We need a remote-controlled stunt car for our web shop: a low car that curls itself up into a wheel at the press of a button, and opens out again. It's for children from six up, mostly bought as a present, and we plan on 100,000 a year. It's a mid-price toy, so cost matters and every extra motor has to earn its place. What hurts us online is returns. Couriers throw parcels about, and children will force the thing open and shut by hand, lean on it and drive it off tables. None of that should kill it, and it mustn't hurt a finger that gets caught.

Opened out, keep it within 400 mm long, 150 mm wide and 100 mm high. It ships curled, in a carton with 200 x 200 x 150 mm inside. Keep it under 700 g. I want at least 8 km/h on a hard floor, a full turn in one go in a 1 m hallway, and the change of shape done in 2 seconds. It should stay in whatever shape you leave it, switched off too. Floors, low carpet and dry paving are enough; it needn't take water. We already have the 2.4 GHz handset, with two sticks and one spare button, and it should reach 20 m. We also have the charger, so the battery is a rechargeable 4.8 V pack that comes out or plugs in easily, with at least 12 minutes of hard play in it. It must pass EN 71, EN IEC 62115 and ASTM F963.

The factory is an ordinary toy maker: assembly lines, painting, pad printing, ultrasonic welding and plastics moulding. Around it are suppliers for castings, stampings, springs, turned and headed metal parts, rubber, textiles, circuit boards, motors and batteries.

**Design reasoning**

**How many pieces make a wheel**

The carton caps the curled wheel at 200 mm across, and the car may stand 100 mm high. With two half rings at that limit, each half already stands 100 mm high before there is a wheel under it. Four quarters would lie flatter, but need three driven hinges. I take three segments and two hinges. The tail has drive wheels, battery and electronics, the middle has the folding drive, and the nose is light.

The wheel's rim is a pair of rails on each segment's back, with a radius of 86 mm. Three full 120-degree arcs hinged at the rim would be 3 x 149 = 447 mm long when open, which is too much. So I put the hinges 107 mm apart and about 25 mm inside the rim. Now the backs close on each other as the toy opens, and the rails must be cut back: together they cover about 234 degrees. Two sprung back links bridge the gaps at the hinges. Each is pinned to one segment, and its foot slides on ledges between the next segment's rails.

**Driving and turning**

Open, the wheelbase is about 256 mm. With front wheels steered 30 degrees, the nose would sweep a circle of about 1.1 m, too wide for the hallway. Two separately driven wheels let the car pivot about its rear axle, and the nose then sweeps 0.62 m. That costs a second drive motor but saves the steering gear. The small nose wheels are fixed and must skid sideways, so they are narrow and of hard acetal.

Each drive wheel has a 130-size motor of 15,000 rpm and three spur stages: 24/10 x 24/14 x 40/14 = 11.8 to 1. On a 22.7 mm radius that is 10.9 km/h with no load. Stall torque is 6.4 mN·m x 11.8 x 0.78 = 0.059 N·m per wheel. At 8 km/h, 27 % of it is left: 2 x 0.016 / 0.0227 = 1.4 N of push, a quarter of the toy's weight. The two gearboxes are the same pieces, one turned half round, so the motors lie side by side over the battery.

**One button, two hinges**

A motor in each hinge would double the folding drive, and the ends could arrive out of step. One motor in the middle turns two meshing 42-tooth wheels of module 1. Each drives a drum on its hinge, toothed as a sector of a 30-tooth gear, so both hinges turn equally in opposite senses. An all-spur train would sag when switched off, so the first stage is a single-start worm. Its lead angle is 5.7 degrees, and with the motor's friction it should hold the pose. The ratio is 32 x 48/12 x 45/12 x 30/42 = 343.

I estimate that lifting the toy takes 0.41 N·m, both hinges together, losses included. The motor's 7 mN·m at stall gives 7 x 343 x 0.30 = 0.72 N·m. Its free speed of 12,000 rpm is 210 degrees a second at the hinges, so at 0.41 N·m it makes about 90, and 112 degrees take 1.25 s.

A child will force this train backwards, and a worm doesn't give way. So there is a clutch: six 45-degree dogs between the last gear and the front fold wheel. A spring of 14.9 N/mm, compressed by 6 mm, presses them with 89 N. Without friction they would let go at 89 N x 6.25 mm x 30/42 = 0.40 N·m, which is too little. Friction on the greased flanks should raise that to 0.54, and to 0.63 to ride over. The grease is therefore part of the specification. At 0.63 N·m the clutch gear's mesh carries 0.88 N·m / 18 mm = 49 N. On 6.2 mm of module 0.8 teeth, with a form factor of 0.3, that is about 33 MPa, half the 65 MPa or so at which acetal yields; repeated slips are to be tested. Wheel, clutch gear and spring are shut on one headed pin, so the spring loads neither half of the gearbox.

A hand that leans on the open car would load the same teeth. So a lug on each drum meets a solid block in the middle's belly 1.5 degrees beyond the open end. Just beyond the curled end, the nose comes to rest on the battery door. Micro switches end the normal travel at both ends. Ribbed guards, which stand still round the drums, keep fingers and wires out of the teeth.

**Mouldings and pins**

At 100,000 a year the shells, rails and trim are injection moulded in ABS, mostly with 1.8 mm walls and one degree of draft. Each segment is an upper shell screwed to a belly from below. Hollow posts bring the screw heads up, so 46 of the 56 thread-forming screws are the same 2.3 x 8 mm. Drums, gearbox halves and the bought worm are nylon; gears and small rollers are acetal; tyres are TPE, stretched on their hubs. Hinge, eye and wheel pins are headed from steel wire and zinc plated; the small gears run on bought dowels. Hinge and eye pins have a thicker knurled step under the head, which enters last and grips one side only.

**Power, wires and the door**

Four AA-size NiMH cells give 4.8 V and 700 mAh. All motors running draw 2.9 A, so the pack lasts 0.7 / 2.9 h = 14.5 minutes. Pack and toy each have a loose lead with half of a keyed latching connector. It comes out in the hand for charging, and is stowed in a pocket over the battery. The door needs a screwdriver, and its screw is captive. It runs in a brass insert, because it is used at every charge.

The receiver board lies above the drive motors, with only plastic and a few rail screws over it. Wires to middle and nose pass close to the hinge pins, inside the guards, so folding hardly changes their length. Each motor has its own resettable fuse, and the slide switch underneath cuts everything.

**Putting it together**

The wheel drives and the folding gearbox are built and closed on the bench. They go into open bellies from above. Jig pins of 2 mm pass through fold wheels and drums only if the right teeth mesh; then the hinge pins go in. Rails, links and the nose roller are fitted to the upper shells, and the three shells are screwed down over the tested wiring. Arms, paddles and battery come last. For service the same screws open each segment.

**Against the brief**

- Open size: met, about 361 x 135 x 84 mm of the 400 x 150 x 100 allowed.
- Carton: met, about 180 x 180 x 135 mm curled, in 200 x 200 x 150.
- Mass: met, at an estimated 575 g of 700.
- Speed: met by calculation, with 1.4 N of push at 8 km/h; a hard floor takes under 0.6 N, a tenth of the weight.
- Turn in 1 m: the sweep fits at 0.62 m; whether the nose wheels skid freely on carpet is to be tested. The tyres must push 5.6 times as hard as these drag, or casters must replace them.
- Change of shape in 2 s: 1.25 s by calculation; to be tested, with the clutch's slip.
- Holding its shape unpowered: to be tested, as it relies on friction in worm and motor; if it creeps, the worm needs a smaller lead angle.
- 4.8 V pack: met, with four cells of 1.2 V; whether its plug fits the charger has to be asked. Twelve minutes: 14.5 on nominal capacity; to be tested, as the pack gives less at 2.9 A and its 3 A fuse holds less when warm. Both may need a higher rating.
- Range of 20 m, falls, leaning and courier handling: to be tested. A leaning hand puts about three times its load on each hinge's stop, whose strength must first be worked out.
- Forcing open and shut by hand: missed, as nothing slips between the hinges when one is held and the other bent.
- Trapped finger: the clutch limits the force to 0.63 / 0.116 = 5.4 N at the nose roller, but to 32 N at 20 mm from a hinge, so the gaps there must shut a finger out or stay wider than one. To be tested, with the three standards.
- Cost: not costed; due before tooling.

One weak spot can't stay. The clutch doesn't separate the two fold wheels: if a child holds tail and middle together and bends the nose, their teeth take the whole load. The waist needs a slipping clutch of its own, which adds to the cost and must let the hinges get back into step. The rear fold wheel meshes with both the front one and the waist's drum, so the clutch has to part that wheel in two or sit in the drum. Its place, the torque at which it slips and the way back into step have still to be worked out. The model that follows doesn't have it yet: it must be drawn in, and a sample must stand being bent by hand at either hinge, before release.

Others stay open, and the buyer has yet to say whether they will do. The car drives and steers only when laid open. Half curled, it stands on its rollers with the tyres about 9 mm off the floor; fully curled, it rolls only if pushed. On the way up, the tail rocks briefly over the battery door. There is only about 6 mm under that door, so low carpet and dry paving are to be tried; if it catches, it needs larger wheels. Nothing yet shows that it can right itself after a tumble. There are no seals, so it stays in the dry.

design.py (build123d, millimetres) builds the pieces and their assembly, and ends with product, the parts list, where each made piece names the folder of its shop programs. Its other words: bodies: what moves as one, the first standing still; joins: how the copies of a body hold; joints: a tree, each at 0 in the pose drawn; holds_by: the pair that keeps a setting, or hand, or load; flexible: thin and springy; stops: copies that meet at the end of a range; couples: gears, screws, belts and cables; followers: pushed along until they touch; rolls: how it runs on the floor; springs: their two ends; cables: drawn only; order: each copy with the way it comes from, and how far; show: about six seconds of the product at work; along: threaded on before the wire is fixed; yearly: how many are made in a year; spec: the ratings, loads, sizes and flows of such a product; turn: leaves its place by turning; drives: what moves each axis. Part 1 of 4:

FILE: design.py
"""Curling stunt toy: tail, middle and nose on two geared hinges, driven by two wheels."""
import functools
import math

from build123d import *


# Each segment is drawn in a frame of its own: X toward the nose, Y to the left, Z toward its back.
# The middle's origin lies between its hinges; nose and tail have theirs on their hinge.

# ---- Skeleton
HINGE_X = 53.5  # half the distance between the hinges
NOSE_FOLD, TAIL_FOLD = 46, 40  # degrees from the straight line, as it stands
OPEN_BY, CURL_BY = 40, 72  # travel from there, both hinges alike
MIDDLE_RING, NOSE_RING, TAIL_RING = (0, -29), (52, -32), (-52, -32)  # centres of the back's arcs
MIDDLE_EYE, NOSE_EYE, TAIL_EYE = (49.6, 34.3), (114.4, 17.9), (-4.4, 34.7)
ROOF_R, LEDGE_R, RAIL_R = 77, 78.6, 86

# ---- Mouldings and their screws
WALL, DRAFT, PIN_DRAFT = 1.8, 1, 0.6
SCREW_D, PILOT_D, CLEAR_D = 2.3, 1.84, 2.6
BOSS_D, WELL_D, WELL_BORE, WELL_FLOOR, WELL_PILOT = 4.8, 7.4, 5, 1.6, 0.8

# ---- Rails and back links
RAIL_Y, RAIL_W, RAIL_WALL, LEDGE_Y = 15, 9.4, 1.7, 5.8
EYE_R, EYE_IN, EYE_OUT = 6.5, 10.2, 21.6
# A pin is given by its steps (diameter, length up to the step's end) and its head (diameter, height). It goes in from the left, and its knurled step last.
EYE_PIN_D = 2.5
EYE_PIN = ([(2.8, 10.6), (EYE_PIN_D, 42.3)], (3.8, 0.8))
# ring centre, eye, ring angles of the rear end and of the crossbar, X of the screws, length of the heel behind the eye
NOSE_RAILS = (NOSE_RING, NOSE_EYE, 123, 64, (28, 74), 11)
MIDDLE_RAILS = (MIDDLE_RING, MIDDLE_EYE, 119, 66, (-14, 14), 7)
TAIL_RAILS = (TAIL_RING, TAIL_EYE, 137, 112, (-38, -72), 7)  # rear end and crossbar
CROSSBAR = 6  # degrees of the ring
LINK_FOOT, LINK_FOOT_R, LINK_HUB_R = 97.5, 2, 4.5
LINK_ARC, LINK_R, LINK_WALL = (50, -69), 88.8, 1.6
LINK_EDGE = [(18, 6.8), (50, 13.7), (LINK_FOOT - LINK_FOOT_R - 0.3, 0.9)]  # its lower edge
LINK_PLAN = [(-6, 9.6), (16, 9.6), (36, 6.2), (62, 5.6), (74, 9.6), (98.5, 9.6), (103, 4.8)]
LINK_NOTCH, LINK_SLEEVE_D = (10, -5.2), 4.7  # room for the spring beside the hub, and the sleeve that carries it
COIL_R, COIL_WIRE, COIL_PITCH, COIL_TURNS, COIL_LEG, COIL_SPREAD, COIL_Y = 2.9, 0.6, 0.62, 6, 7, 200, -9.75
LINK_LIFT, LINK_DROP = 45, 50  # degrees to its stop, and as far as it may sink
HEEL, HEEL_R, HEEL_Y = 47, 6.3, 6.6  # a heel of so many degrees under the hub's left end, which meets a lug on the eye
COIL_PRELOAD = 90  # degrees by which the link spring is bent further than it sits: 9 N mm curled, 24 open

# ---- Nose
BELLY_Z, NOSE_SEAM = -3.8, 4
SHOULDER_Y, SHOULDER_RING, SHOULDER_BAR, PEG_X, PEG_D = 40, (10.8, 13, 41.5), 3.7, 7, 4
NOSE_SHOULDER, NOSE_SHOULDER_R, POD_SLANT = (25, 20.8), 17.5, 25
NOSE_PLAN, NOSE_LEAN = [(34, 31.4), (87, 31.4, 16), (98.7, 19.6)], 7
NOSE_FLANK = [(28, 0), (112, 0), (112, 21.5), (84, 24.6, 40), (61.5, 33, 2.5), (56.5, 28.6, 2), (28, 28.6)]
NOSE_BULGE = [(32.5, 18.5), (41, 24, 6), (79, 25.2, 30), (93, 19)]
NOSE_SCREWS = [(22, 27, 24), (87, 12, 20)]  # X, Y, top of the well
POD_PLAN = [(-10.8, -10, 9.9), (41, -10, 9.9), (41, 8.8, 9.9), (16, 13.2, 14), (7, 10, 14), (-10.8, 10, 9.9)]
POD_Y, POD_SKIRT, POD_ROUND = 52.6, (43.4, 31.7), 6.2
WINDOW, WINDOW_T, LAMP_X, LAMP_Y = (-2.6, 34, 5.2), 1.2, 18, 46.8
ROLLER_R, ROLLER_W, ROLLER_HUB, ROLLER_SPOKES = 9.7, 12, 19.8, 10
SMALL_WHEEL, SMALL_WHEEL_R, SMALL_WHEEL_W, LEG_Y = (75.8, -16), 6.3, 7.2, (13.2, 17.6)
STUB_D, STUB_SEAT_D, STUB_JOURNAL, WHEEL_PLAY = 3, 2, 5.9, 0.3  # the acetal wheel turns on a fixed steel stub
STUB_AXLE = ([(STUB_D, STUB_JOURNAL), (STUB_SEAT_D, STUB_JOURNAL + 4.3)], (4.6, 0.8))

# ---- Middle
MIDDLE_SEAM, MIDDLE_FLOOR, MIDDLE_END, MIDDLE_Y = 9, -10, 51.5, 24.5
EAR_R, EAR_IN, FLOOR_END, BULKHEAD_X = 7, 21.2, 39.2, (44.6, 46)
HOOD, LIP_Z, LIP_Y, CORNER_Z = (8.2, 14), 16.6, 14.5, 21  # the housing's end walls come down to a hood (Y, Z) over the drum, and to a lip over its teeth
MIDDLE_PLAN = [(-62, MIDDLE_Y), (-43, MIDDLE_Y), (-41, 27), (12, 27), (15, MIDDLE_Y), (62, MIDDLE_Y)]
BARREL_Y = 30.5
BARREL = [(0, -44), (1, -44), (10, -43.6, 1), (10.5, -27, 1), (6.4, -25.5), (6.4, 4.5), (11.5, 5, 1), (11.5, 11, 1), (9.5, 13), (9.5, 28.4, 1), (8, 28.7), (8, 30.1, 0.5), (6.5, 30.4), (6.5, 34.6, 0.6), (4.6, 34.8), (4.2, 35.4), (1, 35.9), (0, 35.9)]  # radius, X
BARREL_ROOM = [(0, -42.2), (1, -42.2), (8.2, -41.8), (8.6, -28.4), (4.6, -26.8), (4.6, 6.2), (7.7, 6.8), (7.7, 26.8), (6.3, 27.1), (6.3, 28.4), (4.7, 28.7), (4.7, 33), (1, 33.8), (0, 33.8)]
BARREL_FLAT, BELLY_RIB = (-26, 5, 37.1, 3.2), (12.6, 24.8, 3.4)  # the flat on a barrel's waist: X from, X to, Y, half height; the upright rib: X, Y, radius
CHEEK = [(-54, 20), (-3.5, 20), (-3.5, 22.6), (-13, 23), (-15, 26), (-14, 31), (-1, 39), (11.4, 39), (11.4, 44), (4, 52), (-54, 52)]
CHEEK_Y, FLANK_Y = 36, 34
MIDDLE_SCREWS = [(25, BARREL_Y, 8.2), (-35, BARREL_Y, 8.2)]

# ---- Hinges and fold drive
HINGE_PIN_D, HINGE_PIN_Y = 4, 24.2
HINGE_PIN = ([(4.3, 3.4), (HINGE_PIN_D, 48.4)], (6, 1.2))
DRUM_R, DRUM_Y, DRUM_TUBE, DRUM_TEETH_Y = 13.5, (-19.2, 15), (3.9, 20.8), (-15, -9)
STOP_R, STOP_LUG, STOP_BY = 10.4, 17, 1.5  # the drum's step and the half angle of its lug, which meets a stop so many degrees beyond the open end
STOP_ROOT = (36.5, -0.5)  # X and Z of the top of a stop's haunch
NECK_TIE, WAIST_TIE = (2.4, -23.5), (0.6, -25.8)  # a stop's tie: its thickness at the top, and its end in the wall; the waist's leans on a switch's cradle
TANG_END, TANG_T, TANG_Y, NOTCH_Z = 26, 4.8, 15, 12.5
# Beyond the guards a tang has two prongs, which pass the power switch. Each lies along a rib of the belly and takes two screws
PRONG_END, PRONG_Y, TANG_SCREWS = 32, (12, 17), [(21.5, 14.5), (29.5, 14.5)]
TANG_PLAY, TANG_RIB, TANG_RIB_Z = 0.15, 1.4, 6
# Ribbed rings stand still round both ends of a drum. The right one covers its teeth, except for a window that faces the fold wheel inside the middle.
GUARD_R, GUARD_WALL, GUARD_Y, GUARD_WINDOW, GUARD_ROOM = 16.4, 1.2, 20.7, 58.5, 18.5  # wide enough for module 1 teeth
GUARD_BAND, GUARD_DEPTH, GUARD_RIBS, WIRE_GUARD_END = 5.4, 12.2, 20, 109.5
# Timing: 2 mm jig pins pass through fold wheels and case, and through the belly's left ears and the drums, only if the right teeth are in mesh
JIG_D, WHEEL_JIG, DRUM_JIG = 2.1, (13.5, 94), (7.4, 70)  # radius, and degrees from the stud or from the middle's end
FOLD_M, DRUM_TEETH, WHEEL_TEETH = 1, 30, 42
CLUTCH_M, CLUTCH_TEETH, FINE_M = 0.8, 45, 0.5
FOLD_PINION, FOLD_COMPOUND, WORM_WHEEL_TEETH = 12, 48, 32
FOLD_SHIFT = 0.3  # profile shift, added to the pinions and taken from their wheels
WORM_D, WORM_L, WORM_X = 5, 9, 0
FOLD_WHEEL_Y, JOURNAL_R, DOG_Y = (-15, -9), 8, -6.2
DOGS, DOG_R, DOG_FOOT, DOG_H, DOG_FLANK = 6, (5.1, 7.4), 1.7, 1, 45  # foot (half width) and flank (degrees) hold at the mean radius
STUD_R, STUD_D, STUD_Y = 14.5, 5, -21.5
WHEEL_PIN_D, WHEEL_PIN_Y = 3, (-15, 21.6)
WHEEL_PIN = ([(WHEEL_PIN_D, WHEEL_PIN_Y[1] - WHEEL_PIN_Y[0])], (6, 1))
CLIP_D, CLIP_OUTSIDE, CLIP_T, CLIP_GROOVE, WASHER = 2.3, 6, 0.6, 0.7, (3.2, 9, 0.8)  # E-clip DIN 6799, washer ISO 7093
GEAR_PIN_D, FOLD_PIN_L, FOLD_PIN_Y = 2, 20, (-4.4, -7.2)  # the pins of worm wheel and compound gear begin there
BOX_WALL, BOX_Y = 1.6, (-8.3, 7.8, 19.6)  # the case's outside, the split, the cover's outside
BOX_OUTLINE = [(-39.2, -5.3, 2.5), (41.8, -5.3, 20.5), (41.8, 29.4, 20.5), (-3, 47.7, 14.2), (-14.5, 28, 4), (-39.2, 28, 5)]
BOX_SCREWS = [(7.4, -1.2), (-11, 22), (-34.2, 23)]
BOX_WEBS = [(5.3, 9.5, -4.6, -2), (-38.4, -32.4, 21.2, 27.2)]  # they tie two of the bosses to the wall
BOX_LUGS = [(-28, 22.2), (2.4, 22.2), (-4.2, -19)]
LUG_Z, LUG_T, LUG_W, LUG_BEVEL = -4, 3.2, 4.6, 0.7
# The fold gearbox lies between ribs of both shells, which keep its wheels in mesh with the drums
SADDLE = (-34, 32, -6.2, -4.8)  # under the housing's roof: X and Y, from and to
BOX_RESTS, REST_W = [(10, -16, 25.8), (-10, -25.8, 12)], 1.4  # on the belly's floor: X, and Y from and to; the rear one lets the switches' wires pass
WIRE_NOTCH, WIRE_GRIPS = (10, 12.6, 1), [(-35, 25.1), (34, 22.6)]  # the fold motor's wires and the lamps' are nipped there
FOLD_MOTOR = (-8.4, BOX_Y[1], 4.5)
CLUTCH_Y, FOLD_COMPOUND_Y, WORM_WHEEL_Y = (-6, 0.2, 4), (-6.1, 1.8, 6.1), (1.6, 6.5, 9.5)
IDLER_BOSS_Y = -3.8  # the case's boss reaches so far into the compound gear's pinion
# The clutch spring, 14.9 N/mm, presses the greased dogs with 89 N. They let go at 0.54 N m on the hinges and ride over at 0.63; lifting the toy takes 0.41 with all losses.
SPRING_D, SPRING_WIRE, SPRING_COILS, SPRING_FREE, SPRING_Y = 9, 1.4, 6, 22, (-3, 13)
CLIP_Y = (SPRING_Y[1] + WASHER[2] - CLIP_GROOVE + CLIP_T, BOX_Y[2] + 0.05)  # grooves of a wheel pin: for the clutch's clip in front, for one outside the cover behind
SWITCH, SWITCH_Y, PLUNGER_X, PLUNGER_H, PLUNGER_TRAVEL = (12.8, 5.8, 6.5), -20.1, 3.2, 1.3, 0.75
SWITCH_PITCH = 5.1  # the legs of an Omron D2F, from the plunger's end: common, normally open, normally closed
PLUNGER_STOP, CRUSH = 1.1, 0.1  # a switch trips by 0.5; a stop for its stud guards it from 1.1 on

# ---- Tail
TAIL_SEAM, TAIL_Y, TAIL_SHOULDER, TAIL_SHOULDER_R, LEG_SLANT = 9, 29.5, (-27.5, 20.2), 18.8, 21
TAIL_PLAN = [(-44, 28), (-48.5, 37.4, 3), (-100, 37.4, 4), (-107.5, 24, 3), (-113, 24, 3)]
TAIL_SCREWS = [(-31, 21.8, 24), (-106.2, 9.5, 10.5)]
AXLE_X, AXLE_Z, AXLE_D, AXLE_Y = -75.5, 1.5, 3, (28.6, 50.6)  # its inner end stands out of the gearbox, for the anvil when the hub is pressed on
HUB_SEAT_D, HUB_SEAT_Y = 2.6, 41.9  # the knurl for the hub is thinner than the bearing that passes over it
HALF_AXLE = ([(AXLE_D, HUB_SEAT_Y - AXLE_Y[0]), (HUB_SEAT_D, AXLE_Y[1] - AXLE_Y[0])], None)
TYRE_R, TREAD, TREADS, RIM_R, WHEEL_Y = 22, 0.7, 24, 18.8, (38, 53)
TAIL_ROLLER_X, TAIL_ROLLER_R, TAIL_EAR_Y = -121, 7.5, (19.6, 24)  # white rollers behind the drive wheels
DOOR_X, DOOR_Y, DOOR_Z, DOOR_WALL, DOOR_LEAN = (-98.5, -34.5), 28.6, -14, 1.5, 7
DOOR_SCREW_X, LOBE_X, TAB_Y, TAB_W = -101.2, -108.2, 14, 5
# The door's screw is captive: it is driven through a nylon retaining washer behind the door, which then rides on its neck. It runs in a brass insert, set against a shoulder
DOOR_SCREW, DOOR_SCREW_HEAD, DOOR_NECK, RETAINER, INSERT = (2.5, 10), (5, 2.1), (1.9, 6), (2, 4.8, 0.6), (3.5, 4)
INSERT_Z = BELLY_Z - WELL_FLOOR + DOOR_SCREW[1]
CHEVRON_X, CHEVRON_PITCH, CHEVRON_Y = -62, 11.7, 14
BAY_Y, BAY_Z, BAY_WALL = 26.2, 2.4, 1.6
CELL_D, CELL_L, PACK_X = 14.3, 50.6, -67.2  # four AA cells (IEC R6) side by side
# Pack and toy each have a loose lead with half of a latching connector. The pair comes out in the hand, and is stowed in a pocket over the bay
POCKET, POCKET_Z, LEAD_D, LEAD_X = (-47.2, -36.3, -24.4, 15), 10.6, 1.4, -38.4
CONNECTOR, SOCKET_L, PLUG_L, PLUG_IN, CONNECTOR_Y = (5.3, 6.9), 16.9, 14, 6.3, 0.3  # Micro-Fit 3.0, wire to wire; the socket's mouth lies at that Y
POWER_SWITCH, POWER_BODY, POWER_HOLES, POWER_TRAVEL = (-30.3, 3.5), (6.6, 12.8, 6.4), 9.2, 3
BOARD_Z, BOARD_T, BOARD_POST = 26, 1.6, (-42, 10.5)
BOARD_PLAN = [(x, y, 1.5) for x, y in ((-40.5, -18.5), (17, -18.5), (17, -10.6), (21, -10.6), (21, 17.5), (-28, 17.5), (-28, 0.6), (-40.5, 0.6))]  # from between its screws
BOARD_REST = (-63.5, -15)  # a rib under the motors' bridges
# Side-entry sockets, so that no plug stands up under the roof: step along Y from pin to pin, height of the wires, and X from the pins to the mouth and to the plug's back
SERIES = {"PH": (2, 2.6, 6.2, 8.2), "XH": (-2.5, 3.2, -9.2, -11.5), "Nano-Fit": (-2.5, 2.6, 10.4, 17)}
# The board's sockets: X, Y of the first pin, pins, series
SOCKETS = {"supply": (6.5, -13.9, 2, "Nano-Fit"), "fold": (15, -6.6, 2, "PH"), "end switches": (15, 0.8, 4, "PH"), "lamps": (15, 12.2, 2, "PH"), "left": (-31.4, -11.7, 2, "XH"), "right": (-31.4, -3.1, 2, "XH")}
ARM_PLAN = [(9.6, 41.4), (9.6, 43), (-3.3, 52.4), (-15.6, 54.2), (-22.8, 61.3), (-40, 61.3), (-40, 56.5), (-27.5, 56.5), (-27.5, 45), (-14.5, 42.6), (-13, 41.4)]
ARM_Z, ARM_SEAT, ARM_WELL = (-7.5, 5), 43.1, (-20.5, 50.6, 4.2)  # the screws
PADDLE_PLAN = [(20, 38), (-2.5, 55, 8), (-14.5, 56.6, 6), (-25.5, 67.5, 8), (-59, 67.5, 7), (-62.4, 60, 4), (-62.4, 30), (20, 30)]
PADDLE_SIDE = [(11.4, -8.8, 8), (11.4, 10.4, 8), (-3, 11.2, 10), (-25, 7.4, 20), (-62.8, 7.2, 7), (-62.8, -6.5, 6), (-25, -6.5, 20), (-3, -9, 10)]
PADDLE_OPEN = [(25, 25), (25, 44.6), (-26, 44.6), (-28, 56.3), (-70, 56.3), (-70, 25)]

# ---- Wheel drive, drawn about the left axle; the right one is the same, turned half round
DRIVE_PINION, DRIVE_BIG, DRIVE_SMALL, DRIVE_OUTPUT = 10, 24, 14, 40
DRIVE_MOTOR, MOTOR_Y, SLEEVE_Y = (15, 13.7), 21.6, 4
GEAR_W, COMPOUND_L, LEVEL_Y, DRIVE_PIN_Y = 2.6, 6.2, (23.6, 27.1, 30.5), (22.4, 34.4)
CASE_WALL, CASE_Y = 1.4, (29, 33.5, 35.1)  # back of the low part, the split, the cover's outside
CASE_OUTLINE = [(-12.4, -12.4, 12.2), (12.4, -12.4, 12.2), (12.4, 4.6, 1), (22.5, 4.6, 3.4), (22.5, 18, 4), (14, 27.3, 6), (-5, 27.3, 6), (-12.4, 20, 6)]
CASE_SCREWS, CASE_BOSS_Y = [(-6.7, 20.8), (19, 8.1)], 31.4
CASE_LUGS, CASE_LUG_Z, CASE_LUG_T = [(29.8, 18.5), (0, 15)], 11, 1.8

# ---- The 130-size motor, to the outline of the Mabuchi FA-130
CAN_D, CAN_FLAT, CAN_L, FRONT_BOSS, REAR_BOSS = 20.1, 15.1, 25, (6.15, 1.7), (10, 2.3)
SHAFT_D, SHAFT_OUT, SHAFT_L = 2, 9.4, 38
TERMINAL = (6.3, 4, 2.5)


# ---------------------------------------------------------------- geometry
def tan(degrees):
    return math.tan(math.radians(degrees))


def polar(centre, radius, degrees):
    return (centre[0] + radius * math.cos(math.radians(degrees)), centre[1] + radius * math.sin(math.radians(degrees)))


def bearing(a, b):
    return math.degrees(math.atan2(b[1] - a[1], b[0] - a[0]))


def crossing(a, ra, b, rb):
    """The point ra from a and rb from b, to the left of the way from a to b."""
    d = math.dist(a, b)
    return polar(a, ra, bearing(a, b) + math.degrees(math.acos((ra * ra + d * d - rb * rb) / (2 * ra * d))))


def swung(point, degrees, to=(0, 0)):
    """A point of a side view, turned about its origin, which then lies at to."""
    return polar(to, math.hypot(*point[:2]), bearing((0, 0), point) + degrees) + tuple(point[2:])


def roof_z(ring, x, radius=ROOF_R):
    return ring[1] + math.sqrt(radius**2 - (x - ring[0]) ** 2)


def centres(module, *teeth):
    return module * sum(teeth) / 2


def meshed(at, teeth, turn, to, other):
    """Where a tooth of the gear at to must stand, if one of the gear at at stands at turn."""
    line = bearing(at, to)
    return line + 180 + (line - turn) * teeth / other + 180 / other


def nearest(turn, teeth, wanted):
    return turn + round((wanted - turn) * teeth / 360) * 360 / teeth


HINGE_Z = ROLLER_R - swung(NOSE_EYE, -NOSE_FOLD)[1]
TAIL_ROLLER = (TAIL_ROLLER_X, (TAIL_ROLLER_R - HINGE_Z) / math.cos(math.radians(TAIL_FOLD)) - TAIL_ROLLER_X * tan(TAIL_FOLD))
NECK, WAIST = (HINGE_X, 0), (-HINGE_X, 0)
WHEEL_X = centres(FOLD_M, WHEEL_TEETH)
WHEEL_Z = math.sqrt(centres(FOLD_M, WHEEL_TEETH, DRUM_TEETH) ** 2 - (HINGE_X - WHEEL_X) ** 2)
FRONT_WHEEL, REAR_WHEEL = (WHEEL_X, WHEEL_Z), (-WHEEL_X, WHEEL_Z)
WORM_WHEEL = (WORM_X, FOLD_MOTOR[2] + WORM_D / 2 + centres(FINE_M, WORM_WHEEL_TEETH))
FOLD_IDLER = crossing(WORM_WHEEL, centres(FINE_M, FOLD_PINION, FOLD_COMPOUND), FRONT_WHEEL, centres(CLUTCH_M, FOLD_PINION, CLUTCH_TEETH))
FRONT_TURN = nearest(meshed(NECK, DRUM_TEETH, 180 - NOSE_FOLD, FRONT_WHEEL, WHEEL_TEETH), WHEEL_TEETH, 165)
REAR_TURN = nearest(meshed(FRONT_WHEEL, WHEEL_TEETH, FRONT_TURN, REAR_WHEEL, WHEEL_TEETH), WHEEL_TEETH, 188)
MESH_TURN = bearing(NECK, FRONT_WHEEL)
# The front wheel's stud ends on its switch when curled, the rear wheel's when open
STUD_ENDS = [polar(FRONT_WHEEL, STUD_R, FRONT_TURN + CURL_BY * DRUM_TEETH / WHEEL_TEETH), polar(REAR_WHEEL, STUD_R, REAR_TURN + OPEN_BY * DRUM_TEETH / WHEEL_TEETH)]
END_SWITCHES = [(x - way * PLUNGER_X, z - STUD_D / 2 - PLUNGER_H + PLUNGER_TRAVEL - SWITCH[2], way) for (x, z), way in zip(STUD_ENDS, (1, -1))]
SECOND_GEAR = (0, centres(FINE_M, DRIVE_SMALL, DRIVE_OUTPUT))
FIRST_GEAR = crossing(SECOND_GEAR, centres(FINE_M, DRIVE_SMALL, DRIVE_BIG), DRIVE_MOTOR, centres(FINE_M, DRIVE_PINION, DRIVE_BIG))
NOSE_LINK_TURN = bearing(MIDDLE_EYE, crossing(MIDDLE_EYE, LINK_FOOT, swung(NOSE_RING, -NOSE_FOLD, NECK), LEDGE_R + LINK_FOOT_R))
TAIL_PIVOT = swung(TAIL_EYE, TAIL_FOLD, WAIST)
TAIL_LINK_TURN = bearing(TAIL_PIVOT, crossing(TAIL_PIVOT, LINK_FOOT, MIDDLE_RING, LEDGE_R + LINK_FOOT_R)) - TAIL_FOLD

UP, DOWN, LEFT, RIGHT, AHEAD = (0, 0, 1), (0, 0, -1), (0, 1, 0), (0, -1, 0), (1, 0, 0)
SIDES = (1, -1)


# ---------------------------------------------------------------- sketches and features
def outline(corners, inset=0.0):
    """A sketch through corners (x, y) or (x, y, radius), moved in by inset."""
    points = [Vector(c[0], c[1]) for c in corners]
    way = math.copysign(1, sum(a.cross(b).Z for a, b in zip(points, points[1:] + points[:1])))
    rounds = []
    for k, corner in enumerate(corners):
        come, go = (points[k] - points[k - 1]).normalized(), (points[(k + 1) % len(points)] - points[k]).normalized()
        inward = Vector(-come.Y - go.Y, come.X + go.X) * (way / (1 + come.dot(go)))
        at, half = points[k] + inward * inset, come.get_angle(go) / 2
        radius = corner[2] - math.copysign(1, come.cross(go).Z * way) * inset if len(corner) > 2 else 0
        if radius > 0.15:
            crown = at + (go - come).normalized() * radius * (1 / math.cos(math.radians(half)) - 1)
            rounds.append((at - come * radius * tan(half), crown, at + go * radius * tan(half)))
        else:
            rounds.append((at,))
    edges = []
    for here, after in zip(rounds, rounds[1:] + rounds[:1]):
        edges += [Edge.make_three_point_arc(*here)] if len(here) == 3 else []
        edges += [Edge.make_line(here[-1], after[0])] if (after[0] - here[-1]).length > 1e-6 else []
    return Face(Wire(edges))


def fan(first, last, radius, centre=(0, 0)):
    """Corners that take in a sector between two angles, out to radius at least."""
    return [centre, *(polar(centre, radius / math.cos(math.radians(last - first) / 6), first + k * (last - first) / 3) for k in range(4))]


def both(half):
    """The whole of a plan whose left half is given."""
    return half + [(x, -y, *r) for x, y, *r in reversed(half) if y]


def oblong(x0, x1, y0, y1, radius=0):
    return [(x, y, radius) if radius else (x, y) for x, y in ((x0, y0), (x1, y0), (x1, y1), (x0, y1))]


def prism(sketch, start, end, lean=0, inset=0.0, level=None):
    """An extrusion along Z whose sides lean in toward its end. It has the sketch's size at level, or at its start."""
    face = sketch if isinstance(sketch, Face) else outline(sketch, inset)
    solid = Solid.extrude(face.translate((0, 0, start)), (0, 0, end - start))
    if lean:
        neutral = Plane((0, 0, start if level is None else level), z_dir=(0, 0, math.copysign(1, end - start)))
        solid = solid.draft([f for f in solid.faces() if abs(f.normal_at().Z) < 0.5], neutral, lean)
    return solid


def across(sketch, start=-80, end=80, lean=0, inset=0.0, level=None):
    """The same along Y, from a side view (x, z)."""
    return prism(sketch, -start, -end, lean, inset, None if level is None else -level).rotate(Axis.X, 90)


def turned(profile, at=(0, 0, 0), axis=UP, inset=0.0):
    """A revolve of corners (radius, height) about an axis through at."""
    solid = Solid.revolve(outline(profile, inset).rotate(Axis.X, 90), 360, Axis.Z)
    return solid.transform_shape(Plane(at, x_dir=AHEAD if axis[2] else DOWN, z_dir=axis).reverse_transform)


def rod(at, axis, d, length, lean=0):
    """A cylinder from at along axis, which leans in toward its far end."""
    return turned([(0, 0), (d / 2, 0), (d / 2 - length * tan(lean), length), (0, length)], at, axis)


def ring(centre, radius, bevel=None, inset=0.0):
    """All that lies inside an arc of the back. bevel: corners (radius, y) of its left shoulder."""
    left = bevel or [(radius, 80)]
    reach = left[-1][1]
    profile = [(-inset, -reach), *[(r, -y, *more) for r, y, *more in reversed(left)], *left, (-inset, reach)]
    return turned(profile, (centre[0], 0, centre[1]), LEFT, inset)


def arch(centre, radius, base):
    """A round top on two drafted sides that run down to base."""
    (x, z), spread = centre, radius / math.cos(math.radians(DRAFT)) + (centre[1] - base) * tan(DRAFT)
    front, rear = polar(centre, radius, DRAFT), polar(centre, radius, 180 - DRAFT)
    return Face(Wire([Edge.make_three_point_arc(front, (x, z + radius), rear), *Wire.make_polygon([rear, (x - spread, base), (x + spread, base), front], close=False).edges()]))


def boss(at, axis, length):
    """A screw boss whose end lies at at, and which thickens along axis."""
    r = BOSS_D / 2
    return turned([(0, 0), (r - 0.3, 0), (r, 0.3), (r + length * tan(PIN_DRAFT), length), (0, length)], at, axis)


def pilot(at, axis, depth):
    """The hole of a thread-forming screw, with its lead-in."""
    r = PILOT_D / 2
    return turned([(0, 0), (r + 0.3, 0), (r, 0.3), (r - depth * tan(PIN_DRAFT), depth), (0, depth)], at, axis)


def well(at, axis, depth):
    """A hollow post, on whose end at at a boss stands in a pilot recess; its foot lies depth along axis."""
    r, bore = WELL_D / 2, WELL_BORE / 2
    return turned([(0, 0), (bore, 0), (bore + 0.15, -WELL_PILOT), (r, -WELL_PILOT), (r + depth * tan(PIN_DRAFT), depth), (0, depth)], at, axis)


def well_hole(at, axis, depth):
    """The screw's way through that post."""
    r, bore = CLEAR_D / 2, WELL_BORE / 2
    return turned([(0, 0), (r, 0), (r, WELL_FLOOR), (bore, WELL_FLOOR), (bore + depth * tan(PIN_DRAFT), depth), (0, depth)], at, axis)


def left_and_right(solids):
    return [*solids, *(solid.mirror(Plane.XZ) for solid in solids)]


def paired(places):
    return [(x, side * y, *rest) for x, y, *rest in places for side in SIDES]


def teeth(module, count, shift=0, first=0, last=None, backlash=0.14):
    """Involute teeth of 20 degrees, one of them on +X; from tooth first to tooth last, or all round."""
    pitch = module * count / 2
    base, root, tip = pitch * math.cos(math.radians(20)), pitch + (shift - 1.25) * module, pitch + (shift + 1) * module
    involute = lambda r: math.degrees(math.tan(a := math.acos(min(base / r, 1))) - a)
    half = lambda r: 90 / count + math.degrees((shift * tan(20) - backlash / 2) * module / pitch) + involute(pitch) - involute(r)
    low, step, edges = max(base, root), 360 / count, []
    numbers = range(first, count if last is None else last + 1)
    for k in numbers:
        at = lambda r, side: polar((0, 0), r, k * step + side * half(r))
        for side in SIDES:
            edges.append(Edge.make_three_point_arc(at(low, side), at((low + tip) / 2, side), at(tip, side)))
            edges += [Edge.make_line(at(root, side), at(low, side))] if low > root else []
        edges.append(Edge.make_three_point_arc(at(tip, -1), polar((0, 0), tip, k * step), at(tip, 1)))
        following = k + 1 if k != numbers[-1] else first + count
        edges.append(Edge.make_three_point_arc(at(root, 1), polar((0, 0), root, (k + following) * step / 2), polar((0, 0), root, following * step - half(root))))
    return Face(Wire(edges))


def bore(d, start, end, lead=0.3):
    """A hole along Z with a lead-in at each end."""
    r = d / 2
    return turned([(0, start), (r + lead, start), (r, start + lead), (r, end - lead), (r + lead, end), (0, end)])


def waisted_bore(d, half, lead=0.3):
    """A long bore along Z, drafted from a land in its middle to both ends."""
    r, mouth = d / 2, d / 2 + (half - 2.5) * tan(PIN_DRAFT)
    upper = [(r, 2.5), (mouth, half - lead), (mouth + lead, half), (0, half)]
    return turned([(x, -z) for x, z in reversed(upper)] + upper)


def cross_hole(at, d, start, end, lead=0.3):
    """A straight hole along Y, through at = (x, z), with a lead-in at each end."""
    return bore(d, start, end, lead).rotate(Axis.X, -90).translate((at[0], 0, at[1]))


# ---------------------------------------------------------------- rails and back links
def rail_seats(rails):
    """Where the rails' bosses stand in the roof."""
    centre, _, _, _, screws, _ = rails
    return paired([(x, RAIL_Y, round(roof_z(centre, x + math.copysign(WELL_BORE / 2, x - centre[0])) - 0.5, 1)) for x in screws])


def under_rails(rails):
    """All that lies under the rails, inside the roof's arc, and below the centre of the eyes."""
    centre, (x, z), *_, heel = rails
    behind = across([(centre[0] - 100, -150), (x - heel + (z + 150) * tan(DRAFT), -150), (x - heel - 60 * tan(DRAFT), z + 60), (centre[0] - 100, z + 60)])
    return (ring(centre, ROOF_R) & behind) + across(oblong(x - heel - 5, x + 60, -150, z))


def rail_channels(rails):
    centre, eye, rear, *_ = rails
    r, (x, z), rooms = RAIL_W / 2 - RAIL_WALL, eye, []
    top, end = RAIL_R - RAIL_WALL - 0.3, polar(centre, ROOF_R, rear)
    limits = [(end[0] + 2.4, -20), (end[0] + 2.4, end[1]), (end[0] + 6, end[1] + 12), (end[0] + 6, 70), (x - 8, 70), (x - 5, z + 4), (x - 4.6, z - 2), (x - 4, -20)]
    for side in SIDES:
        y = side * RAIL_Y
        channel = turned([(60, y - r - 0.7), (top - 1.5, y - r), (top, y - r + 1.2), (top, y + r - 1.2), (top - 1.5, y + r), (60, y + r + 0.7)], (centre[0], 0, centre[1]), LEFT)
        rooms.append(channel & across(limits))
    return rooms


def eye_rooms(rails):
    x, z = rails[1]
    return [across(arch((x, z), EYE_R - 3, z - 12)) & prism(oblong(x - 9, x + 9, *sorted((side * (EYE_IN + 2.6), side * (EYE_OUT - 3)))), z - 12, z + 9, DRAFT, level=z) for side in SIDES]


def spring_seat(rails, link_turn):
    """A step beside the right eye, on which the link spring's rear leg lies."""
    way = link_turn + COIL_SPREAD
    heel = polar(rails[1], COIL_R - COIL_WIRE / 2, way - 90)
    near, far = polar(heel, COIL_LEG - 2.5, way), polar(heel, COIL_LEG + 0.5, way)
    return across([near, far, (far[0] - 0.3, far[1] - 6), (near[0] + 0.3, near[1] - 5)], -EYE_IN - 0.6, COIL_Y + 0.9)


def crossbar(rails):
    """The plan of the bar between two rails, which widens at its ends."""
    centre, _, _, bar, *_ = rails
    rear, front = (polar(centre, ROOF_R + 1, bar + way * CROSSBAR / 2)[0] for way in SIDES)
    return both([(rear, 2.4), (rear - 1.4, 3.8), (rear - 1.4, 20), (front + 1, 20), (front + 1, 3.8), (front, 2.4)])


def pin_bores(at, pin, head_y, inner, outer):
    """The left bore grips a pin's knurl and takes its head; the right one guides its tip."""
    ((knurl, _), (shank, _)), (head, _) = pin
    r, sunk = knurl / 2 - 0.02, head / 2 + 0.1
    seat = turned([(0, inner), (r, inner), (r, head_y - 0.2), (r + 0.2, head_y), (sunk, head_y), (sunk, outer + 0.3), (0, outer + 0.3)], (at[0], 0, at[1]), LEFT)
    return [seat, cross_hole(at, shank + 0.1, -outer, -inner)]


EYE_PIN_Y = EYE_OUT - EYE_PIN[1][1]


def eye_bores(rails):
    return pin_bores(rails[1], EYE_PIN, EYE_PIN_Y, EYE_IN - 0.3, EYE_OUT)


def lug_side(rails, link_turn):
    """The side view of the lug that stops a lifted link."""
    eye, face = rails[1], link_turn + 180 + HEEL + LINK_LIFT
    return [polar(eye, LINK_HUB_R + 0.3, face), polar(eye, HEEL_R + 0.7, face), polar(eye, HEEL_R + 1.6, face + 25), polar(eye, HEEL_R + 1.2, face + 40), polar(eye, LINK_HUB_R + 0.5, face + 40)]


def over_lug(rails, link_turn):
    """What lies above that lug, up to the eye's centre."""
    _, rear, _, front, _ = lug_side(rails, link_turn)
    z = rails[1][1]
    return across([rear, front, (front[0] + 0.1, z), (rear[0] - 0.1, z)], HEEL_Y - 0.1, EYE_IN + 2.4)


def link_stop(rails, link_turn):
    """The lug on the left eye's inner face, and the pad that carries it."""
    pad = over_lug(rails, link_turn) & prism(oblong(-200, 200, EYE_IN - 0.1, 20), 0, 60, PIN_DRAFT, level=rails[1][1] - LINK_HUB_R)
    return [across(lug_side(rails, link_turn), HEEL_Y, EYE_IN + 2.4), pad]


def rail_pair(rails, link_turn=None, tabs=False):
    centre, eye, rear, *_, heel = rails
    (x, z), front, axis = eye, bearing(centre, eye), (centre[0], 0, centre[1])
    inner, outer = RAIL_Y - RAIL_W / 2, RAIL_Y + RAIL_W / 2
    end = polar(centre, ROOF_R, rear)
    section = [(ROOF_R - 8, inner - 0.45), (RAIL_R, inner + 0.1, 0.8), (RAIL_R, outer - 2.3, 0.6), (RAIL_R - 2, outer, 0.6), (ROOF_R - 8, outer + 0.45)]
    span = [(end[0] - 0.5, end[1] - 6), (end[0] + 0.4, end[1] + 7), (end[0] + 4, end[1] + 14), (end[0] + 6, 75), polar(centre, RAIL_R + 12, front + 14), polar(centre, RAIL_R, front + 7), polar(eye, EYE_R - 1, front + 25), eye, (x - heel, z - 8), centre]
    with BuildPart() as part:
        for side in SIDES:
            add(turned([(r, side * y, *more) for r, y, *more in section], axis, LEFT) & across(span))
            ledge = [(ROOF_R - 1, side * LEDGE_Y), (LEDGE_R, side * LEDGE_Y), (LEDGE_R, side * (inner + 0.5)), (ROOF_R - 1, side * (inner + 0.5))]
            add(turned(ledge, axis, LEFT) & prism(oblong(end[0] + 2, x - heel - 1, -20, 20), 10, 60, DRAFT, level=z))
        add(ring(centre, LEDGE_R, [(LEDGE_R, LEDGE_Y + 1)]) & prism(crossbar(rails), 20, 60, DRAFT, level=40))
        if link_turn is not None:
            add(spring_seat(rails, link_turn))
        add(under_rails(rails), mode=Mode.SUBTRACT)
        for side in SIDES:
            barrel = [(0, EYE_IN), (EYE_R - 0.5, EYE_IN + 0.15), (EYE_R - 0.2, EYE_IN + 0.6), (EYE_R - 0.2, EYE_OUT - 3.4), (EYE_R, EYE_OUT - 3), (EYE_R, EYE_OUT - 1), (EYE_R - 0.9, EYE_OUT - 0.15), (0, EYE_OUT)]
            add(turned(barrel, (x, 0, z), (0, side, 0)))
        add(rail_channels(rails) + eye_rooms(rails), mode=Mode.SUBTRACT)
        if tabs:
            add(left_and_right([prism(oblong(x + 1, x + 4, EYE_IN + 0.8, EYE_OUT - 2.6), z + 3.6, z - 10, 3, level=z - 5)]))
        for sx, sy, sz in rail_seats(rails):
            add(boss((sx, sy, sz), UP, 4))
            add(rod((sx, sy, sz + 3), UP, RAIL_W - 2.4, 12, -PIN_DRAFT) & ring(centre, RAIL_R - 1.6))
            add(pilot((sx, sy, sz), UP, 8), mode=Mode.SUBTRACT)
        if link_turn is not None:
            add(link_stop(rails, link_turn))
        add(eye_bores(rails), mode=Mode.SUBTRACT)
    return part.part


def make_nose_rails():
    return rail_pair(NOSE_RAILS)


def make_middle_rails():
    return rail_pair(MIDDLE_RAILS, NOSE_LINK_TURN, tabs=True)


def make_tail_rails():
    return rail_pair(TAIL_RAILS, TAIL_LINK_TURN)


def roof_strips(rails, start, end, radius=LEDGE_R - 0.4):
    """The raised white strip between the ledges, broken for the crossbar."""
    centre = rails[0]
    band = turned(oblong(ROOF_R - 1, radius, 0.3 - LEDGE_Y, LEDGE_Y - 0.3), (centre[0], 0, centre[1]), LEFT)
    return (band & prism(oblong(start, end, -10, 10), 10, 60, DRAFT, level=40)) - prism(crossbar(rails), 10, 60, -DRAFT, -0.5, 40)


def rail_cups(rails, inside):
    """Cups under the roof for the rails' bosses, and their recesses and holes."""
    seats = rail_seats(rails)
    cups = [rod((x, y, z - WELL_FLOOR), UP, WELL_D, 6, -DRAFT) & inside for x, y, z in seats]
    holes = [turned([(0, -WELL_FLOOR), (CLEAR_D / 2, -WELL_FLOOR), (CLEAR_D / 2, 0), (WELL_BORE / 2, 0), (WELL_BORE / 2 + 0.1, 5), (0, 5)], seat) for seat in seats]
    return cups, holes


def link_body(inset=0.0):
    """The arched strip of a back link, filled."""
    return prism(both(LINK_PLAN), -8, 25, DRAFT, inset, level=0) & ring(LINK_ARC, LINK_R - inset)


def under_link():
    """All that lies below a back link's lower edge."""
    knee, top, heel = LINK_EDGE
    corners = [heel, (heel[0] + 0.1, 0), (140, 0), (140, -50), (-40, -50), (-40, 0), (LINK_HUB_R, 0), knee]
    return across(Face(Wire([Edge.make_three_point_arc(knee, top, heel), *Wire.make_polygon(corners, close=False).edges()])))


def link_room():
    (x, y), hub, foot = LINK_NOTCH, LINK_HUB_R + 0.2, LINK_FOOT - LINK_FOOT_R - 0.2
    plan = [(hub, y + 1.7), (x + 1.6, y + 1.7), (x + 1.6, -20), (foot, -20), (foot, 20), (hub, 20)]
    return link_body(LINK_WALL) & prism(plan, -8, 25, DRAFT, level=0)


def link_notch():
    return prism(oblong(-10, LINK_NOTCH[0], -15, LINK_NOTCH[1]), 12, -8, DRAFT, level=0)


def make_back_link():
    with BuildPart() as part:
        add(link_body())
        chamfer([e for e in part.edges() if abs(math.dist((e.center().X, e.center().Z), LINK_ARC) - LINK_R) < 0.01 and abs(e.center().Y) > 1], 0.9)
        add(prism(both([(23, 2.6), (32, 2.2)]), 10, 25, 3, level=17) & ring(LINK_ARC, LINK_R + 1.4))  # crest
        add(prism(both([(73.5, 0), (83, 8), (96.5, 8), (101, 3.6)]), 1, 25, DRAFT, level=10) & ring(LINK_ARC, LINK_R + 0.5))  # panel
        add(across(oblong(-10, 0, -10, 20)), mode=Mode.SUBTRACT)
        add(under_link(), mode=Mode.SUBTRACT)
        add(link_room(), mode=Mode.SUBTRACT)
        add(link_notch(), mode=Mode.SUBTRACT)
        half = LINK_PLAN[0][1]
        add(turned([(0, LINK_NOTCH[1] - 0.3), (LINK_HUB_R, LINK_NOTCH[1] - 0.15, 0.3), (LINK_HUB_R, half + 0.15, 0.3), (0, half + 0.3)], axis=LEFT))
        add(rod((0, LINK_NOTCH[1], 0), RIGHT, LINK_SLEEVE_D, half + 0.3 + LINK_NOTCH[1], PIN_DRAFT))
        for side in SIDES:  # feet
            add(turned([(0, LEDGE_Y), (LINK_FOOT_R, LEDGE_Y + 0.1, 0.4), (LINK_FOOT_R, 9, 0.4), (0, 9.1)], (LINK_FOOT, 0, 0), (0, side, 0)))
        add(rod((0, 0, 0), LEFT, 2 * HEEL_R, half) & across(fan(180, 180 + HEEL, HEEL_R + 1)) & prism(oblong(-9, 9, HEEL_Y, half), 0, -9, DRAFT))  # heel
        shelf = COIL_R - COIL_WIRE / 2
        add(across([(3.8, 1), (COIL_LEG + 0.5, 1.4), (COIL_LEG + 0.5, shelf), (3.8, shelf)], LINK_NOTCH[1] - 1.6, LINK_NOTCH[1] + 0.6))  # seat of the spring's front leg
        add(cross_hole((0, 0), EYE_PIN_D + 0.2, -half - 0.3, half + 0.3), mode=Mode.SUBTRACT)
    return part.part


COIL_WRAP = 360 * COIL_TURNS + COIL_SPREAD - 180
COIL_L = COIL_PITCH * COIL_WRAP / 360


def coil_path():
    """The link spring's wire: rear leg, coils about Z, front leg along +X."""
    coils = Edge.make_helix(COIL_PITCH, COIL_L, COIL_R).rotate(Axis.Z, 270 - COIL_WRAP)
    rear, front = Vector(*polar((0, 0), COIL_LEG, -COIL_SPREAD)), Vector(COIL_LEG, 0, 0)
    return Edge.make_line(coils @ 0 + rear, coils @ 0), coils, Edge.make_line(coils @ 1, coils @ 1 + front)


def make_link_spring():
    rear, _, front = coil_path()
    with BuildPart() as part:
        add(turned(oblong(COIL_R - COIL_WIRE / 2, COIL_R + COIL_WIRE / 2, -COIL_WIRE / 2, COIL_L + COIL_WIRE / 2, COIL_WIRE * 0.4)))  # close coils
        for leg in (rear, front):
            add(Solid.make_cylinder(COIL_WIRE / 2 - 0.005, COIL_LEG, Plane(leg @ 0, z_dir=leg % 0)))
    return part.part


# ---------------------------------------------------------------- shoulders of nose and tail
def shoulder_room(centre, radius, seam, half, inset):
    """The hollow of the round shoulder that runs right across a segment."""
    return across(arch(centre, radius - inset, seam - 1)) & prism(oblong(-60, 60, inset - half, half - inset), seam - 1, 50, DRAFT, level=seam)


def shoulder_fittings(centre, radius, slant):
    """Ring, cross bar and inner pad on each end of a shoulder, and the holes for a screw and two pegs."""
    (x, z), (r0, r1, face), solids, holes = centre, SHOULDER_RING, [], []
    end = math.sqrt(r0**2 - SHOULDER_BAR**2)
    segment = Face(Wire([Edge.make_three_point_arc((end, SHOULDER_BAR), (0, r0), (-end, SHOULDER_BAR)), Edge.make_line((-end, SHOULDER_BAR), (end, SHOULDER_BAR))]))
    pockets = [segment.fillet_2d(1, segment.vertices()).rotate(Axis.Z, slant + turn).translate((x, z, 0)) for turn in (0, 180)]
    for side in SIDES:
        disc = turned([(0, SHOULDER_Y - 0.5), (r1 + 0.8, SHOULDER_Y - 0.5), (r1, face), (0, face)], (x, 0, z), (0, side, 0))
        solids.append(disc.cut(*(across(pocket, side * face, side * (SHOULDER_Y - 0.5), DRAFT) for pocket in pockets)))  # the bar between them
        solids.append(prism(oblong(x - 2.1, x + 2.1, *sorted((side * (SHOULDER_Y - 5), side * (SHOULDER_Y - 1)))), z + radius - 1.2, z - 2.4, PIN_DRAFT, level=z))
        holes.append(pilot((x, side * face, z), (0, -side, 0), 7))
        for way in SIDES:
            px, pz = polar(centre, way * PEG_X, slant)
            holes.append(cross_hole((px, pz), PEG_D + 0.2, *sorted((side * (SHOULDER_Y - 3), side * face))))
    return solids, holes


def hinge_plan(way, reach):
    """Room for a drum out to reach, and for its guards on both sides of it."""
    right, left = GUARD_DEPTH - GUARD_Y + 0.4, GUARD_Y - GUARD_BAND - 0.3
    return [(way * x, y) for x, y in ((0, -EAR_IN), (GUARD_ROOM, -EAR_IN), (GUARD_ROOM, right), (reach, right), (reach, left), (GUARD_ROOM, left), (GUARD_ROOM, EAR_IN), (0, EAR_IN))]


def hinge_notch(way):
    """Room for the drum, its guards and the wires in a shell's end wall."""
    top = GUARD_ROOM - 1.3
    return prism(hinge_plan(way, 1), 0, top, DRAFT, level=top) + prism(oblong(*sorted((0, way * 12)), -TANG_Y - 1, TANG_Y + 1), 0, NOTCH_Z, DRAFT, level=NOTCH_Z)


def drum_room(way):
    """The same in a belly's floor."""
    return prism(hinge_plan(way, DRUM_R + 0.9), TAIL_SEAM + 1, BELLY_Z - 1, DRAFT, level=BELLY_Z)


def tang_fork(way):
    """The plan of a drum's tang beyond the guards."""
    inner, outer = PRONG_Y
    return [(way * x, *rest) for x, *rest in both([(GUARD_ROOM, outer), (PRONG_END, outer), (PRONG_END, inner), (TANG_END, inner, 1)])]


def tang_fittings(way, reach):
    """Ribs on a belly's floor that locate the drum's tang and carry its moment out to reach, the room between them, and the holes for its screws."""
    (inner, outer), floor, seat = PRONG_Y, BELLY_Z + 1, -TANG_T / 2
    frame = [prism(oblong(*sorted((way * TANG_END, way * (TANG_END + TANG_RIB))), -inner, inner), floor, 0, DRAFT)]
    for side in SIDES:
        y0, y1 = sorted((side * (outer + TANG_PLAY), side * (outer + TANG_PLAY + TANG_RIB)))
        frame.append(prism(oblong(*sorted((way * (GUARD_ROOM + 0.5), way * reach)), y0, y1), floor, TANG_RIB_Z, PIN_DRAFT, level=seat))
    neck = prism(oblong(*sorted((0, way * (GUARD_ROOM + 1))), -TANG_Y - 1, TANG_Y + 1), seat, 1)
    fork = prism(tang_fork(way), seat, 1, -PIN_DRAFT, -TANG_PLAY)
    return frame, [neck, fork, *(rod((way * x, y, BELLY_Z), UP, CLEAR_D, WALL) for x, y in paired(TANG_SCREWS))]


# ---------------------------------------------------------------- nose
@functools.cache
def nose_body(inset=0.0):
    base, bevel = NOSE_SEAM - bool(inset), [(ROOF_R - 0.3, 20.2, 2), (ROOF_R - 6, 24.4, 6), (ROOF_R - 26, 28)]
    with BuildPart() as part:
        if inset:
            add(shoulder_room(NOSE_SHOULDER, NOSE_SHOULDER_R, NOSE_SEAM, SHOULDER_Y, inset))
        else:
            add(across(arch(NOSE_SHOULDER, NOSE_SHOULDER_R, NOSE_SEAM), -SHOULDER_Y, SHOULDER_Y))
            chamfer([e for e in part.edges() if abs(e.center().Y) > SHOULDER_Y - 0.01 and e.center().Z > NOSE_SEAM + 0.01], 1.7)
        add(prism(both([(9, 20.8), (90, 20.8), (97, 13)]), base, 50, DRAFT, inset, NOSE_SEAM) & ring(NOSE_RING, ROOF_R - inset))
        add(prism(both(NOSE_PLAN), base, 35, NOSE_LEAN, inset, NOSE_SEAM) & across(NOSE_FLANK, inset=inset))
        add(prism(both(NOSE_BULGE), 18, 48, 3, inset, 28) & ring(NOSE_RING, ROOF_R, bevel, inset))
    return part.part


def make_nose_shell():
    fittings, face_holes = shoulder_fittings(NOSE_SHOULDER, NOSE_SHOULDER_R, -POD_SLANT)
    cups, cup_holes = rail_cups(NOSE_RAILS, ring(NOSE_RING, ROOF_R - WALL / 2))
    with BuildPart() as part:
        add(nose_body())
        add(roof_strips(NOSE_RAILS, 13, 95))
        add(nose_body(WALL), mode=Mode.SUBTRACT)
        add(hinge_notch(1), mode=Mode.SUBTRACT)
        add(fittings + cups)
        for place in paired(NOSE_SCREWS):
            add(boss(place, UP, 16) & nose_body(WALL / 2))
            add(pilot(place, UP, 9), mode=Mode.SUBTRACT)
        add(face_holes + cup_holes, mode=Mode.SUBTRACT)
    return part.part


NOSE_REAR = NOSE_SHOULDER[0] - NOSE_SHOULDER_R - 0.3


@functools.cache
def nose_tray(inset=0.0):
    front = NOSE_SHOULDER[0] + NOSE_SHOULDER_R + 0.3
    plan = [(NOSE_REAR, SHOULDER_Y, 1.5 + inset), (front, SHOULDER_Y, 1.5 + inset), (front, NOSE_PLAN[0][1]), *NOSE_PLAN[1:]]
    side = [(NOSE_REAR - 2.2, NOSE_SEAM + 0.2), (DRUM_R + 0.7, BELLY_Z, 2), (120, BELLY_Z), (120, 20), (NOSE_REAR - 2.2, 20)]
    return prism(both(plan), NOSE_SEAM + bool(inset), BELLY_Z - 1, 6, inset, NOSE_SEAM) & across(side, inset=inset)

def stub_hole(at, span, side):
    """The seat of a stub axle's knurl, which goes in from outside up to its shoulder."""
    r = (STUB_SEAT_D - 0.03) / 2
    return turned([(0, span[0] - 0.5), (r, span[0] - 0.5), (r, span[1] - 0.2), (r + 0.3, span[1] + 0.1), (0, span[1] + 0.1)], (at[0], 0, at[1]), (0, side, 0))


def make_nose_belly():
    frame, tang_holes = tang_fittings(1, SMALL_WHEEL[0] + 6)  # its ribs run on to the legs
    with BuildPart() as part:
        add(nose_tray())
        add(nose_tray(WALL), mode=Mode.SUBTRACT)
        add(drum_room(1), mode=Mode.SUBTRACT)
        add(frame)
        x, z = SMALL_WHEEL
        for side in SIDES:
            y0, y1 = sorted(side * y for y in LEG_Y)
            leg = across(arch((x, -z), 3.2, -BELLY_Z - 1)).mirror(Plane.XY) & prism(oblong(x - 9, x + 9, y0, y1), BELLY_Z + 1, z - 5, PIN_DRAFT, level=z)
            add(leg)
            add(prism(oblong(x - 0.6, x + 0.6, *sorted((side * 9, side * 16))), BELLY_Z + 1, z + 3, PIN_DRAFT, level=z + 3) & across([(x - 2, BELLY_Z + 1), (x + 2, BELLY_Z + 1), (x + 2, z + 3.4), (x - 2, z + 3.4)]))  # gusset
            add(stub_hole(SMALL_WHEEL, LEG_Y, side), mode=Mode.SUBTRACT)
        for x, y, z in paired(NOSE_SCREWS):
            add(well((x, y, z), DOWN, z - BELLY_Z - 1))
            add(well_hole((x, y, z), DOWN, z - BELLY_Z), mode=Mode.SUBTRACT)
        add(tang_holes, mode=Mode.SUBTRACT)
    return part.part


def on_pod(x, y):
    """A point on the left pod's centre line."""
    px, pz = polar(NOSE_SHOULDER, x, -POD_SLANT)
    return (px, y, pz)


def pod_sketch(corners):
    return [swung(c, -POD_SLANT, NOSE_SHOULDER) for c in corners]


@functools.cache
def pod_body(inset=0.0):
    base, face = POD_SKIRT[1] - bool(inset), SHOULDER_RING[2]
    capsule = across(pod_sketch(POD_PLAN), base, POD_Y - inset, 4, inset, face)
    return capsule.fillet(POD_ROUND - inset, capsule.edges().group_by(Axis.Y)[-1])


def window_sketch(grow=0.0):
    x0, x1, w = WINDOW
    return pod_sketch(oblong(x0 - grow, x1 + grow, -w / 2 - grow, w / 2 + grow, w / 2 + grow))


def pod_step():
    """What the shoulder takes of the pod's skirt."""
    return across(oblong(-20, POD_SKIRT[0], -30, 60), 20, SHOULDER_RING[2], 2, level=SHOULDER_RING[2])


def pod_holes():
    face, floor = SHOULDER_RING[2], POD_Y - WINDOW_T
    return [across(window_sketch(0.1), POD_Y + 1, floor), well_hole(on_pod(0, face), LEFT, POD_Y - face), rod(on_pod(LAMP_X, LAMP_Y), LEFT, 3.1, POD_Y - LAMP_Y)]


def make_left_pod():
    face = SHOULDER_RING[2]
    with BuildPart() as part:
        add(pod_body())
        add(pod_body(WALL), mode=Mode.SUBTRACT)
        add(pod_step(), mode=Mode.SUBTRACT)
        add(across(window_sketch(1.3), POD_Y - 1, POD_Y - WINDOW_T - 1.4, DRAFT))  # floor of the window
        add(rod(on_pod(0, face), LEFT, WELL_D, POD_Y - face - 1.5, -PIN_DRAFT))
        add(rod(on_pod(LAMP_X, LAMP_Y), LEFT, 5.4, POD_Y - LAMP_Y - 1.5, -DRAFT))  # lamp socket
        peg = [(0, SHOULDER_Y - 1.7), (PEG_D / 2 - 0.3, SHOULDER_Y - 1.7), (PEG_D / 2, SHOULDER_Y - 1.4), (PEG_D / 2, SHOULDER_Y + 0.5), (PEG_D / 2 + 0.2, POD_Y), (0, POD_Y)]
        add(turned(peg, on_pod(-PEG_X, 0), LEFT) & (pod_body(WALL / 2)))
        add(pod_holes(), mode=Mode.SUBTRACT)
    return part.part


def mirrored(left):
    with BuildPart() as part:
        add(left)
        mirror(about=Plane.XZ, mode=Mode.REPLACE)
    return part.part


def make_right_pod():
    return mirrored(make_left_pod())


def make_pod_window():
    x0, x1, w = WINDOW
    with BuildPart() as part:
        with BuildSketch():
            SlotOverall(x1 - x0, w)
        extrude(amount=WINDOW_T, taper=3)
    return part.part


def ribs(radius, height, width, count, start, end):
    """Tread ribs round Z, which taper from the middle of the tread to both ends."""
    middle, sketch = (start + end) / 2, oblong(radius - 1, radius + height, -width / 2, width / 2)
    rib = prism(sketch, middle, end, DRAFT) + prism(sketch, middle, start, DRAFT)
    return [rib.rotate(Axis.Z, k * 360 / count) for k in range(count)]


def make_nose_roller():
    r, w, hub = ROLLER_R - 0.3, ROLLER_W / 2, ROLLER_HUB / 2
    half = [(3.8, hub - 0.1, 0.4), (4, 1), (r - 2.1, 1), (r - 1.9, w), (r - 0.1, w, 1.2)]
    with BuildPart() as part:
        add(turned([(0, -hub), *[(x, -z, *more) for x, z, *more in half], (r, 0), *reversed(half), (0, hub)]))
        add(ribs(r, 0.32, 1.2, 24, -w + 2, w - 2))
        for k in range(ROLLER_SPOKES):
            for way in SIDES:
                add(prism(oblong(3, r - 1.4, -0.6, 0.6), 0, way * (w - 0.8), DRAFT).rotate(Axis.Z, k * 360 / ROLLER_SPOKES))
        add(waisted_bore(EYE_PIN_D + 0.2, hub), mode=Mode.SUBTRACT)
    return part.part


def wheel_recess():
    """Room for the stub axle's head in a small wheel's outer face."""
    return rod((0, 0, STUB_JOURNAL - WHEEL_PLAY - 0.1), UP, STUB_AXLE[1][0] + 0.4, 3, -DRAFT)


def idler_wheel(radius, count):
    """A small wheel with a dished outer face, cored from its inner one; it turns on a stub axle."""
    r, w, hub = radius - 0.25, SMALL_WHEEL_W, STUB_D / 2 + 1.3
    with BuildPart() as part:
        add(turned([(0, 0), (hub, 0), (hub + 0.1, w - 2.7), (r - 1.7, w - 2.7), (r - 1.5, 0.3), (r - 0.1, 0.3, 0.6), (r, w / 2), (r - 0.1, w, 0.7), (r - 1.1, w), (r - 2.4, w - 0.6, 4), (0, w - 0.8)]))
        add(ribs(r, 0.27, 1, count, 1.3, w - 1.3))
        add([bore(STUB_D + 0.15, 0, STUB_JOURNAL - WHEEL_PLAY - 0.1, 0.2), wheel_recess()], mode=Mode.SUBTRACT)
    return part.part


def make_small_wheel():
    return idler_wheel(SMALL_WHEEL_R, 16)


def make_tail_roller():
    return idler_wheel(TAIL_ROLLER_R, 20)


# ---------------------------------------------------------------- middle
def barrels(profile, top):
    """The ringed barrels along both sides: their halves above or below the seam."""
    half = across(oblong(-60, 60, *sorted((MIDDLE_SEAM, MIDDLE_SEAM + (20 if top else -20)))))
    return [turned(profile, (0, side * BARREL_Y, MIDDLE_SEAM), AHEAD) & half for side in SIDES]


def barrel_flats(top):
    x0, x1, y, height = BARREL_FLAT
    return left_and_right([prism(oblong(x0, x1, BARREL_Y + 5, y), MIDDLE_SEAM, MIDDLE_SEAM + (height if top else -height), DRAFT)])


@functools.cache
def housing_body(inset=0.0):
    base, roof = MIDDLE_SEAM - bool(inset), ring(MIDDLE_RING, ROOF_R - inset)
    walls = lambda half: prism(both(half), base, 52, DRAFT, inset, MIDDLE_SEAM)
    slope = [(-60, 0), (MIDDLE_END + 19.6, 0), (19, 58.5), (-60, 58.5)]
    with BuildPart() as part:
        add(walls([(-MIDDLE_END, MIDDLE_Y), (MIDDLE_END, MIDDLE_Y, 1 + inset)]) & across([(-60, 0), slope[1], (36.8, 38.5), (-60, 38.5)], inset=inset) & roof)
        add(walls([(-45, 22.6), (45, 22.6)]) & across(slope, inset=inset) & roof)
        add(walls([(-45, 28.6), (17, 28.6, 2.5 + inset), (23, 22)]) & roof)
        add(walls([(-MIDDLE_END, FLANK_Y), (12, FLANK_Y)]) & ring(MIDDLE_RING, ROOF_R, [(ROOF_R, 29.8), (ROOF_R - 5, 34.8), (ROOF_R - 5, 40)], inset))
        add(walls([(0, FLANK_Y - 2.4), (17.5, FLANK_Y - 2.4, 2.5 + inset), (24.5, 23.5)]) & across(oblong(-40, 40, 0, 33.4), inset=inset))
        add(barrels(BARREL_ROOM if inset else BARREL, True))
        if inset:
            add(prism(oblong(12, 28.5, -BARREL_Y, BARREL_Y), base, MIDDLE_SEAM + 5, DRAFT))
    return part.part
